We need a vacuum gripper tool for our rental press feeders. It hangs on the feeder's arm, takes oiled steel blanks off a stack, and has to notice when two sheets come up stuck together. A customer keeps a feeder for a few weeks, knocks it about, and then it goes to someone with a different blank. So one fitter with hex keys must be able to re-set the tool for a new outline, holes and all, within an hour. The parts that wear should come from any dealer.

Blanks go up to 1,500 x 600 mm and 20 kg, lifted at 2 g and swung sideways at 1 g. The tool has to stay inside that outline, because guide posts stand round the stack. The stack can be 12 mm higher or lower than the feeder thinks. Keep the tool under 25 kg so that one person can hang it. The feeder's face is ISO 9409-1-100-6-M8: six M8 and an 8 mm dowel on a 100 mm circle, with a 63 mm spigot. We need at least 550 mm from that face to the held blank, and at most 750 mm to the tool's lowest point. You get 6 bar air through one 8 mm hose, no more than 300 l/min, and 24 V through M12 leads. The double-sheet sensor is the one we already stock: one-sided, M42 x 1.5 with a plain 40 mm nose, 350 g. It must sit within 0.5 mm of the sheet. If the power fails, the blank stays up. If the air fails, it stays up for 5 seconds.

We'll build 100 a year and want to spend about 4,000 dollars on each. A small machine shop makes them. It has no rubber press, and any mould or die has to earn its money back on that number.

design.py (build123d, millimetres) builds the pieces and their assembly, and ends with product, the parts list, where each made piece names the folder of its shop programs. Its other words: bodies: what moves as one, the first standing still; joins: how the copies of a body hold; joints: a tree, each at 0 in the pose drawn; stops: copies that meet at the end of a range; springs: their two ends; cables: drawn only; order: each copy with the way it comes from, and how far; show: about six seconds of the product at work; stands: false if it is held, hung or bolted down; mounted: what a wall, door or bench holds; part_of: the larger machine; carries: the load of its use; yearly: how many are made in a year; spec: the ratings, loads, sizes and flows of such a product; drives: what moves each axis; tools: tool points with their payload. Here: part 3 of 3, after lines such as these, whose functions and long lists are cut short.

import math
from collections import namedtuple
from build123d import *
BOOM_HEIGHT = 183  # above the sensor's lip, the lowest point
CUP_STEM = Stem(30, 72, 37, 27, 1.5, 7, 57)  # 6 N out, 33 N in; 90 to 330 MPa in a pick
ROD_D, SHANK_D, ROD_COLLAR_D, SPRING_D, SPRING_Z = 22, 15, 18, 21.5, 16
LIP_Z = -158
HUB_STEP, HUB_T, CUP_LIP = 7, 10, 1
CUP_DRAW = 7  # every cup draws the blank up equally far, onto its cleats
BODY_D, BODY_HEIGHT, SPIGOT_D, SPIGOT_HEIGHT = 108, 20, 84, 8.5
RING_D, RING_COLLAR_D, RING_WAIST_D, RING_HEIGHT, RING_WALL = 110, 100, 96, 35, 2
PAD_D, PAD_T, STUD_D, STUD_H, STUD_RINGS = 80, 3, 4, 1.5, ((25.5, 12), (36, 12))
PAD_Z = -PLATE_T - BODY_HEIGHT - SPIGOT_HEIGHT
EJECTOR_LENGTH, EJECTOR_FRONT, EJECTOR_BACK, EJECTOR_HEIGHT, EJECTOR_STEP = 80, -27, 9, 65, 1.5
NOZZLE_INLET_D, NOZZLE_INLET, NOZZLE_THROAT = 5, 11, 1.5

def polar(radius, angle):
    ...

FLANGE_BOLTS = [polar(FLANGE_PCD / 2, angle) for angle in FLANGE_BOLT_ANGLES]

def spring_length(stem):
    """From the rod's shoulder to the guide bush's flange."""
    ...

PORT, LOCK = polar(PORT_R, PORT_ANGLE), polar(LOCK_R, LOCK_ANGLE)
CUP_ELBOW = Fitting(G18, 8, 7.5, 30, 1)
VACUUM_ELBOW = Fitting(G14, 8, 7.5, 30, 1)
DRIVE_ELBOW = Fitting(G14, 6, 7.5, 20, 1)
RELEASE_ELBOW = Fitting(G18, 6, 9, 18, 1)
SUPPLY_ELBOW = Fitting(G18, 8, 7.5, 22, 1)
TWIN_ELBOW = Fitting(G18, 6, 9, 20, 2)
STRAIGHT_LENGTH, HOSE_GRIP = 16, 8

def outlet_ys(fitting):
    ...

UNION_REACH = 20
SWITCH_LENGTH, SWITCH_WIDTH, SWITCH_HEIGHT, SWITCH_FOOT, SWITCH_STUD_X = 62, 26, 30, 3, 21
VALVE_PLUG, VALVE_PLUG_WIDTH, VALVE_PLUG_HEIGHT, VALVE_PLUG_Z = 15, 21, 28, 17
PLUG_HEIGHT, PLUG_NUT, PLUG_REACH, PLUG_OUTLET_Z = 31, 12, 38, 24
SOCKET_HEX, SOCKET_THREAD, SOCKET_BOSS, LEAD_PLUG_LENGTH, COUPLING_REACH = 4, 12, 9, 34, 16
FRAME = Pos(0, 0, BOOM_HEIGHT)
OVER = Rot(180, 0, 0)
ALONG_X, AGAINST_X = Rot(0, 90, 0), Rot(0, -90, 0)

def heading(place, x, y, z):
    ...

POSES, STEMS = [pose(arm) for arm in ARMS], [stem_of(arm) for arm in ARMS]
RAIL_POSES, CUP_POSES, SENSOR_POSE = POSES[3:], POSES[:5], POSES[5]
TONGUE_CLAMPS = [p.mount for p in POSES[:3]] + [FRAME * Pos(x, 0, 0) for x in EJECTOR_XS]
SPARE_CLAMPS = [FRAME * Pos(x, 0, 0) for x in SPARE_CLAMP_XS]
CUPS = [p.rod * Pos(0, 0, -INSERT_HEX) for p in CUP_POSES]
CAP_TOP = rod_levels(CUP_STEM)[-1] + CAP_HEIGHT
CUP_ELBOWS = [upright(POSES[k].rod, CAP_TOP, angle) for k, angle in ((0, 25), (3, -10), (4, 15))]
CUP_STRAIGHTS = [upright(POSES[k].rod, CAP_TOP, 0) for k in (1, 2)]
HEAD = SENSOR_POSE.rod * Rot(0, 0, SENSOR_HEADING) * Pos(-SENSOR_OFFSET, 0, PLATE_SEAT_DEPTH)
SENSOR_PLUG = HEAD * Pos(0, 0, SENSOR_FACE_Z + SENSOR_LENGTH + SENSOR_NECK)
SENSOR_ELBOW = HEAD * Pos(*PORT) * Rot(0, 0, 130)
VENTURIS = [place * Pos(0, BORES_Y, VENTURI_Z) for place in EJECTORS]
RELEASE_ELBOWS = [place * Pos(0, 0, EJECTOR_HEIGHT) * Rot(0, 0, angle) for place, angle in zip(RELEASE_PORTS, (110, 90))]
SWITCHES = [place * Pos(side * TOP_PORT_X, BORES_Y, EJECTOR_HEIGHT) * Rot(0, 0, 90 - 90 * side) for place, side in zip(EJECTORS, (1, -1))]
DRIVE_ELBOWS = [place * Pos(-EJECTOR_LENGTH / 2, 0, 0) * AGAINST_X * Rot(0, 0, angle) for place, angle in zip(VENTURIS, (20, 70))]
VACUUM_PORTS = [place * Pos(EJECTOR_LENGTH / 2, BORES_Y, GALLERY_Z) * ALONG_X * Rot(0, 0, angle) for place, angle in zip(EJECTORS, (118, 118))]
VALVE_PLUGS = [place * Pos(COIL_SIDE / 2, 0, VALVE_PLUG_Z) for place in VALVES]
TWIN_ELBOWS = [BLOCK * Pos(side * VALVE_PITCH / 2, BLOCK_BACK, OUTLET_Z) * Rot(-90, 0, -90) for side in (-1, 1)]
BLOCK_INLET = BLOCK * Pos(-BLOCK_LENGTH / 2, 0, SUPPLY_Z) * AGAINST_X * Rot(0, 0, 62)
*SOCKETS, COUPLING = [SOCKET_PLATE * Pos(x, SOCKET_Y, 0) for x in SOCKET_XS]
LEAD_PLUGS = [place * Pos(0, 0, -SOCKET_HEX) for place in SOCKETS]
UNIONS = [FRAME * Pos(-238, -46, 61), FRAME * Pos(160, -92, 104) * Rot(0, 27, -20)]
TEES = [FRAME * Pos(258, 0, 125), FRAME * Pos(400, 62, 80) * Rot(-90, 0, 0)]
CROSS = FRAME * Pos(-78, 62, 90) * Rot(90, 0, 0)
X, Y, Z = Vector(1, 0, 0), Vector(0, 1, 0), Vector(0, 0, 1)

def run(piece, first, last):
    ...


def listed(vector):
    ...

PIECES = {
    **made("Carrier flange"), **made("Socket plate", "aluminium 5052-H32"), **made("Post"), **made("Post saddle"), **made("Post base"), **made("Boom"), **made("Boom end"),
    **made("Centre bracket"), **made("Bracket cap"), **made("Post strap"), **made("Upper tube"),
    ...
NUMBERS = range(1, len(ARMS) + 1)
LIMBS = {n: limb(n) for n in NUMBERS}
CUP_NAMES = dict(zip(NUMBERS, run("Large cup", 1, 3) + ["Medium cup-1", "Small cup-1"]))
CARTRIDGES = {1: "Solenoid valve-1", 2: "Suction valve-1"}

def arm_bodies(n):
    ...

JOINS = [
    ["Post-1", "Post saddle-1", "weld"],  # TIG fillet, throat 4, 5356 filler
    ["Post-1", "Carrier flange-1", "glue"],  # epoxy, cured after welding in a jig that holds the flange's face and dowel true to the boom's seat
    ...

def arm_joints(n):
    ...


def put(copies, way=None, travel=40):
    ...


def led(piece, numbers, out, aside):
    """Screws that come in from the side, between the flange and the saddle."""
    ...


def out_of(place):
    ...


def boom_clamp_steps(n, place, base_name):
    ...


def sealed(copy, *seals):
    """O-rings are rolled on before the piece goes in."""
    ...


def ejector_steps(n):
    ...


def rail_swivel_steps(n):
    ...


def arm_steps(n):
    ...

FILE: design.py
ORDER = [
    {"group": "weldment", "steps": [put("Post-1"), put("Post saddle-1", -Z)]},
    put("Carrier flange-1"), put("Carrier dowel-1", Z), put(run("Carrier screw", 1, len(FLANGE_BOLTS)), -Z, 80), put("@weldment", -Z, 60), put("Cross bolt-1", X, 100), put("Cross nut-1", -X),
    {"group": "sockets", "steps": [put("Socket plate-1"), *[put(name, -Z) for name in run("Socket", 1, 5)], put("Air coupling-1", -Z)]},
    put("@sockets", -Y, 60), put(run("Socket plate screw", 1, 2), -Z), put(run("Lead plug", 1, 5), -Z),
    put("Boom-1", -Z), put("Post base-1", -Z), led("Saddle screw", (1, 3), Z, -Y), led("Saddle screw", (2, 4), Z, Y), put("Boom end-1", -X), put("Boom end-2", X),
    *[step for n, place in enumerate(TONGUE_CLAMPS, 1) for step in boom_clamp_steps(n, place, f"Tongue base-{n}")],
    *[step for n, place in enumerate(SPARE_CLAMPS, 1) for step in boom_clamp_steps(n + len(TONGUE_CLAMPS), place, f"Clamp base-{n}")],
    put("Centre bracket-1", -Y), put("Post strap-1", Y), put(run("Strap screw", 1, 4), Y), put("Upper tube-1", -Y), put("Bracket cap-1", -Y), put(run("Bracket screw", 1, 4), -Y),
    put("Hose clip-1", -X, 420), put("Hose clip-2", X, 450), *[step for n in (4, 5, 6) for step in rail_swivel_steps(n)], put("Upper tube plug-1", -X), put("Upper tube plug-2", X),
    *[sealed(name, (f"Valve seal-{n}", -Z), (f"Nose seal-{n}", -Z)) for n, name in CARTRIDGES.items()],
    {"group": "valves", "steps": [
        put("Valve block-1"), put(run("Twin elbow", 1, 2), Y), put("Supply elbow-1", -X), *[put(f"@sealed {name}", Z) for name in CARTRIDGES.values()],
        put(run("Valve coil", 1, 2), Z), put(run("Coil nut", 1, 2), Z), put("Valve plug-1", -X), put("Valve plug-2", X),
        put("Valve plate-1", -Z), put(run("Block screw", 1, 2), -Z)]},
    put("@valves", -Y, 90),
    *[step for n in (1, 2) for step in (*ejector_steps(n), {"put": [f"@ejector {n}"], "path": [[0, 0, 7], [0, -150, 0]]}, put(f"Ejector screw-{n}", -Z))],
    *[step for n in (1, 2, 4, 5, 3, 6) for step in arm_steps(n)],
    # Unions, tees and cross go on with the hoses, which alone carry them
    put("Hose union-1", -Z, 10), put("Blue union-1", Z, 60), put("Hose tee-1", Z, 60), put("Hose tee-2", Y, 150), put("Hose cross-1", Y, 150),
]

# Hoses and cables: the points that each passes on the frame, with heights from the boom's axis.
ROUTES = {
    "supply": [(151, -15, 36), (130, 40, 75), (85, 30, 170), (65, -15, 329), (62, -45, 395), (65, -80, 432)],
    "left drive": [(192, -36, 46), (135, 2, 50), (85, 55, 22), (40, 60, 8), (-105, 60, 8), (-136, 30, 42), (-139, -35, 52), (-154, -84, 46)],
    "right drive": [(217, -39, 40), (236, -41, 38)],
    "left release": [(160, -42, 44), (110, -2, 45), (72, 48, 34), (30, 56, 18), (-85, 56, 18), (-122, 15, 46), (-130, -48, 56)],
    "right release": [(176, -42, 33), (215, -24, 37), (268, -42, 33), (297, -67, 47)],
    "left vacuum": [(-63, -35, 44), (-74, 30, 44)],
    "left branch": [(-180, -35, 64), (-140, 35, 84)],
    "cup 1": [(-425, -95, 27), (-365, -52, 25), (-330, -45, 13), (-271, -60, 16), (-232, -85, 51), (-232, -85, 97), (-263, -55, 121), (-291, -22, 102), (-287, -30, 68)],
    "cup 2": [(-64, -258, 62), (-79, -200, 101), (-77, -60, 127), (-79, 35, 142)],
    "middle branch": [(98, -55, 130), (76, 5, 150), (45, 58, 115)],
    "cup 5": [(194, -162, 6), (233, -149, 32), (208, -128, 72)],
    "right vacuum": [(329, -48, 37), (306, -2, 42), (262, 36, 54), (203, 37, 80), (196, 3, 115)],
    "cup 4": [(514, 105, 29), (570, 70, 62), (593, 35, 103), (526, 10, 142), (375, -3, 138)],
    "right branch": [(275, 50, 108), (325, 64, 84)],
    "cup 3": [(688, -250, 50), (644, -215, 60), (569, -115, 73), (505, -55, 56), (465, 40, 70)],
    "sensor ring": [(354, -115, -110), (346, -60, -77), (385, 25, -50), (398, 60, 10)],
    "sensor": [(346, -162, -33), (338, -140, -2), (362, -115, 39), (352, -118, 79), (284, -195, 65), (246, -185, 42), (217, -150, 69), (190, -115, 107), (136, -90, 124), (72, -58, 151)],
    "sensor tail": [(-68, -72, 278), (-40, -50, 350), (-56, -72, 402)],
    "release valve": [(117, -88, 41), (96, -96, 69), (101, -96, 112), (151, -95, 126), (195, -95, 140), (158, -90, 174), (90, -88, 191), (54, -80, 159)],
    "release valve tail": [(-57, -72, 288), (-32, -46, 357), (-36, -70, 402)],
    "suction valve": [(222, -30, 45), (205, -15, 90), (169, -30, 133), (116, -40, 159), (62, -38, 135), (0, -38, 127), (-33, -19, 127), (-33, 19, 128), (0, 38, 129), (33, 19, 131), (33, -19, 133), (0, -38, 135), (-33, -19, 137), (-33, 19, 139), (0, 38, 141), (36, 19, 143), (44, -16, 146)],
    "suction valve tail": [(-39, -44, 298), (-25, -41, 358), (-16, -68, 402)],
    "left switch": [(-135, -111, 69), (-150, -116, 87), (-123, -108, 115), (-59, -100, 114), (27, -92, 111), (60, -88, 130), (37, -69, 153)],
    "left switch tail": [(-50, -74, 294), (-21, -45, 357), (2, -68, 402)],
    "right switch": [(168, -104, 88), (111, -112, 135), (59, -114, 185), (22, -114, 244), (-1, -112, 249), (-7, -100, 198)],
    "right switch tail": [(-49, -98, 285), (17, -60, 319), (38, -52, 370), (39, -76, 406)],
}
Coil = namedtuple("Coil", "x y z tall lean radii layers")
SENSOR_COIL = Coil(8, -52, 224, 1.2, 0, (44, 51, 58, 65, 72), 3)
VALVE_COILS = Coil(22, -42, 220, 1.2, 0, (58, 64, 70), 1), Coil(14, -76, 222, 1.25, 0, (50, 56, 62, 68), 1)
SWITCH_COILS = Coil(2, -83, 228, 1.25, 0, (45, 53, 61), 1), Coil(-39, -92, 227, 1.6, 0.25, (30, 34, 38, 42), 3)

def coil(c, d):
    """Spare length, wound clockwise in layers toward -y from its lowest point and on to its left side."""
    radii = [r for layer in range(c.layers) for r in (c.radii if (c.layers - layer) % 2 else c.radii[::-1])]
    points = []
    for step in range(8 * len(radii) - 5):
        turn, part = divmod(step, 8)
        r = radii[turn] + (radii[min(turn + 1, len(radii) - 1)] - radii[turn]) * part / 8
        across, up = polar(r, -90 - 45 * step)
        points.append((c.x + across + c.lean * up, c.y - d * step / 8 / len(c.radii), c.z + c.tall * up))
    return points


def mouth(place, kind, outlet=0):
    """Where a hose ends in an elbow; z points along it."""
    return place * Pos(kind.reach - HOSE_GRIP, outlet_ys(kind)[outlet], kind.height) * ALONG_X


def branch(place, angle):
    return place * Rot(0, 0, angle) * Pos(UNION_REACH - HOSE_GRIP, 0, 0) * ALONG_X


def cable(name, d, finish, start, end, stem=None, spare=None):
    """From start, on a stem or on the frame, through the route and any spare coil to end."""
    route = ROUTES[name] + (coil(spare, d) + ROUTES[f"{name} tail"] if spare else [])
    points = [start.position, *[Vector(x, y, z + BOOM_HEIGHT) for x, y, z in route], end.position]
    bends = [((b - a) / (b - a).length ** 2 + (c - b) / (c - b).length ** 2).normalized() for a, b, c in zip(points, points[1:], points[2:])]
    bodies = [f"stem {stem}" if stem else "frame"] + ["frame"] * (len(points) - 1)
    return {"d": d, "finish": finish, "through": [[body, listed(point), listed(way)] for body, point, way in zip(bodies, points, [out_of(start), *bends, -out_of(end)])]}


def tie(place, width, height):
    spots = [(polar(1, angle), polar(1, angle + 90)) for angle in range(0, 361, 45)]
    return {"d": 2, "finish": "white plastic", "through": [
        ["frame", listed((FRAME * place * Pos(x * width / 2, y * height / 2, 0)).position), listed(heading(place, u * width, v * height, 0).normalized())] for (x, y), (u, v) in spots]}


HOSE, ORANGE, BLACK = "#b4b39c plastic", "#e8682c rubber", "#2a2e38 rubber"
STRAIGHT_MOUTH = Pos(0, 0, STRAIGHT_LENGTH - HOSE_GRIP)
PLUGS = [place * Pos(0, 0, -LEAD_PLUG_LENGTH) * OVER for place in LEAD_PLUGS]
SWITCH_LEADS = [place * Pos(SWITCH_STUD_X + side * SWITCH_LENGTH / 2, 0, SWITCH_FOOT + SWITCH_HEIGHT - 8) * Rot(0, 90 * side, 0) for place, side in zip(SWITCHES, (-1, 1))]
VALVE_LEADS = [VALVE_PLUGS[0] * Pos(VALVE_PLUG, 0, 6) * ALONG_X, VALVE_PLUGS[1] * Pos(VALVE_PLUG / 2, VALVE_PLUG_WIDTH / 2, 6) * Rot(-90, 0, 0)]

# Supplies. The carrier's hose and leads plug into the socket plate from above. They come from the press's cabinet, where the fuses, the evaluation unit and the stop circuit stand.
#   Air, 6 bar, 260 l/min: air coupling, 8 mm hose, valve block. Right valve, normally open: 6 mm hoses to both nozzles. Left valve, normally closed: 6 mm hoses to both release valves.
#   Vacuum, -60 kPa: left ejector to cups 1, 2 and 5; right ejector to cups 3 and 4 and the sensor's ring.
#   24 V DC, 0.17 A each: two PLC outputs, sockets 2 and 3, three-core leads to the solenoid valves.
#   24 V DC, 30 mA each: sockets 4 and 5, three-core leads to the vacuum switches, whose PNP outputs allow the transfer.
#   Sensor coil, pulsed by the evaluation unit: socket 1, shielded cable. A double reading stops the transfer.
#   The stop button halts the carrier and leaves the suction on. Without power, or with a lead broken, the jets run on; without air, the holding valves keep the vacuum until it leaks away.
CABLES = [
    cable("supply", 8, BLACK, mouth(BLOCK_INLET, SUPPLY_ELBOW), COUPLING * Pos(0, 0, HOSE_GRIP - COUPLING_REACH) * OVER),
    cable("left drive", 6, HOSE, mouth(TWIN_ELBOWS[1], TWIN_ELBOW, 1), mouth(DRIVE_ELBOWS[0], DRIVE_ELBOW)),
    cable("right drive", 6, HOSE, mouth(TWIN_ELBOWS[1], TWIN_ELBOW, 0), mouth(DRIVE_ELBOWS[1], DRIVE_ELBOW)),
    cable("left release", 6, HOSE, mouth(TWIN_ELBOWS[0], TWIN_ELBOW, 1), mouth(RELEASE_ELBOWS[0], RELEASE_ELBOW)),
    cable("right release", 6, HOSE, mouth(TWIN_ELBOWS[0], TWIN_ELBOW, 0), mouth(RELEASE_ELBOWS[1], RELEASE_ELBOW)),
    cable("left vacuum", 8, HOSE, mouth(VACUUM_PORTS[0], VACUUM_ELBOW), branch(CROSS, 270)),
    cable("left branch", 8, HOSE, branch(UNIONS[0], 0), branch(CROSS, 180)),
    cable("cup 1", 8, HOSE, mouth(CUP_ELBOWS[0], CUP_ELBOW), branch(UNIONS[0], 180), stem=1),
    cable("cup 2", 8, HOSE, CUP_STRAIGHTS[0] * STRAIGHT_MOUTH, branch(CROSS, 90), stem=2),
    cable("middle branch", 8, HOSE, branch(UNIONS[1], 180), branch(CROSS, 0)),
    cable("cup 5", 8, HOSE, mouth(CUP_ELBOWS[2], CUP_ELBOW), branch(UNIONS[1], 0), stem=5),
    cable("right vacuum", 8, HOSE, mouth(VACUUM_PORTS[1], VACUUM_ELBOW), branch(TEES[0], 180)),
    cable("cup 4", 8, HOSE, mouth(CUP_ELBOWS[1], CUP_ELBOW), branch(TEES[0], 0), stem=4),
    cable("right branch", 8, HOSE, branch(TEES[0], 90), branch(TEES[1], 180)),
    cable("cup 3", 8, HOSE, CUP_STRAIGHTS[1] * STRAIGHT_MOUTH, branch(TEES[1], 0), stem=3),
    cable("sensor ring", 8, HOSE, mouth(SENSOR_ELBOW, SUPPLY_ELBOW), branch(TEES[1], 90), stem=6),
    cable("sensor", 7, ORANGE, SENSOR_PLUG * Pos(-PLUG_REACH, 0, PLUG_OUTLET_Z) * AGAINST_X, PLUGS[0], stem=6, spare=SENSOR_COIL),
    cable("release valve", 5, ORANGE, VALVE_LEADS[0], PLUGS[1], spare=VALVE_COILS[1]),
    cable("suction valve", 5, ORANGE, VALVE_LEADS[1], PLUGS[2], spare=VALVE_COILS[0]),
    cable("left switch", 5, ORANGE, SWITCH_LEADS[0], PLUGS[3], spare=SWITCH_COILS[0]),
    cable("right switch", 4, BLACK, SWITCH_LEADS[1], PLUGS[4], spare=SWITCH_COILS[1]),
]
TIES = [
    tie(Pos(-3, -8, 370), 76, 88), tie(Pos(-62, -78, 245) * Rot(0, 8, 0), 52, 70), tie(Pos(5, -82, 272), 46, 64), tie(Pos(-45, -76, 285) * Rot(0, 25, 0), 56, 66),
    tie(Pos(124, -70, 142) * Rot(0, 70, 0), 52, 84),
]

PAYLOAD, VACUUM_BAR, SUPPLY_BAR = 20, -0.6, 6
SETTING = {"clamp 1.slide": 60, "clamp 1.turn": 10, "root 1": 20, "elbow 2": 25, "tilt 2": 25, "twist 3.slide": -50, "twist 3.turn": -20, "lean 3.turn": 20, "clamp 4.slide": -30, "root 4": 15, "elbow 5": 15, "tilt 6": 15}
# With the blank drawn up onto the cleats, the sensor's stem is in by SENSOR_LEAD, 10 mm. It has as much stroke left as the cups' stems have.
SENSOR_LEAD = BOOM_HEIGHT + LIP_Z + CUP_DRAW - (RING_HEIGHT - SPIGOT_HEIGHT - PAD_T - STUD_H)
OVERRUN = CUP_STEM.stroke / 2  # in a pick, so that the stack may stand as much higher or lower
SHOW = [
    {"move": SETTING, "seconds": 1.4},  # the arms are set for a blank, their screws loosened by hand
    {"move": dict.fromkeys(SETTING, 0), "seconds": 1.4},
    {"move": {"stroke 6": SENSOR_LEAD}, "seconds": 0.5},  # the sensor lands first
    {"move": {**{f"stroke {n}": OVERRUN for n in CUP_NAMES}, "stroke 6": SENSOR_LEAD + OVERRUN}, "seconds": 1},  # the cups seat
    {"move": {**{f"stroke {n}": 0 for n in CUP_NAMES}, "stroke 6": SENSOR_LEAD}, "seconds": 1},  # lift-off: the sensor stays on the blank and reads
    {"move": {"stroke 6": 0}, "seconds": 0.6},  # release
]


def spot(place, x=0, y=0, z=0):
    return listed((place * Pos(x, y, z)).position)


FLOWS = [
    *[{"of": "air", "bar": VACUUM_BAR, "in": spot(cup, 0, 0, -HUB_T / 2), "out": spot(p.rod, 0, 0, CAP_TOP - 2), "bore": 6} for cup, p in zip(CUPS, CUP_POSES)],
    {"of": "air", "bar": VACUUM_BAR, "in": spot(HEAD, *PORT, PAD_Z - 1), "out": spot(SENSOR_ELBOW), "bore": 5},
    *[{"of": "air", "bar": SUPPLY_BAR, "in": spot(place, -EJECTOR_LENGTH / 2 + 1), "out": spot(place, EJECTOR_LENGTH / 2 - 1), "bore": NOZZLE_THROAT} for place in VENTURIS],
]
SPEC = {
    "grams": 16000,
    "size": [1373, 528, 684],
    "volts": 24,
    "mates": [["Carrier flange-1", "PCD 100"], ["Sensor cup-1", "M42x1.5"], ["Stem rod-1", "G1/4"]],
    "flows": FLOWS,
    "loads": [{"joint": "clamp 2.turn", "newton_metres": 60}, {"joint": "elbow 2", "newton_metres": 40}, {"joint": "root 5", "newton_metres": 40}],
}

product = {
    "name": "Vacuum destacking tool with double-sheet sensor",
    "yearly": 100,
    "part_of": "press feeder",
    "stands": False,
    "mounted": ["Carrier flange-1", *run("Carrier screw", 1, len(FLANGE_BOLTS))],
    "pieces": PIECES,
    "bodies": {"frame": ["Carrier flange-1"], **{body: copies for n in NUMBERS for body, copies in arm_bodies(n).items()}},
    "joins": JOINS,
    "joints": [axis for n in NUMBERS for axis in arm_joints(n)],
    "stops": [stop for n in NUMBERS for stop in (
        {"joint": f"stroke {n}", "at": 0, "between": [f"Stop washer-{n}", LIMBS[n].housing]},
        {"joint": f"stroke {n}", "at": STEMS[n - 1].stroke, "between": [LIMBS[n].rod, f"Guide bush-{n}"]})],
    "springs": [{
        "copy": LIMBS[n].spring,
        "from": [f"holder {n}", listed((p.housing * Pos(0, 0, SPRING_Z + spring_length(stem))).position)],
        "to": [f"stem {n}", listed((p.housing * Pos(0, 0, SPRING_Z)).position)],
    } for n, p, stem in zip(NUMBERS, POSES, STEMS)],
    "drives": [],  # the carrier moves the tool; its own axes are sprung or set by hand
    "cables": CABLES + TIES,
    "order": ORDER,
    "show": SHOW,
    "tools": [{"on": f"Cup insert-{n}", "at": spot(place, 0, 0, -HUB_T), "payload_kg": PAYLOAD / len(CUPS)} for n, place in enumerate(CUPS, 1)],
    "carries": [{"on": run("Cup insert", 1, len(CUPS)), "newtons": 2 * 9.81 * PAYLOAD}],  # the blank at 2 g
    "spec": SPEC,
}
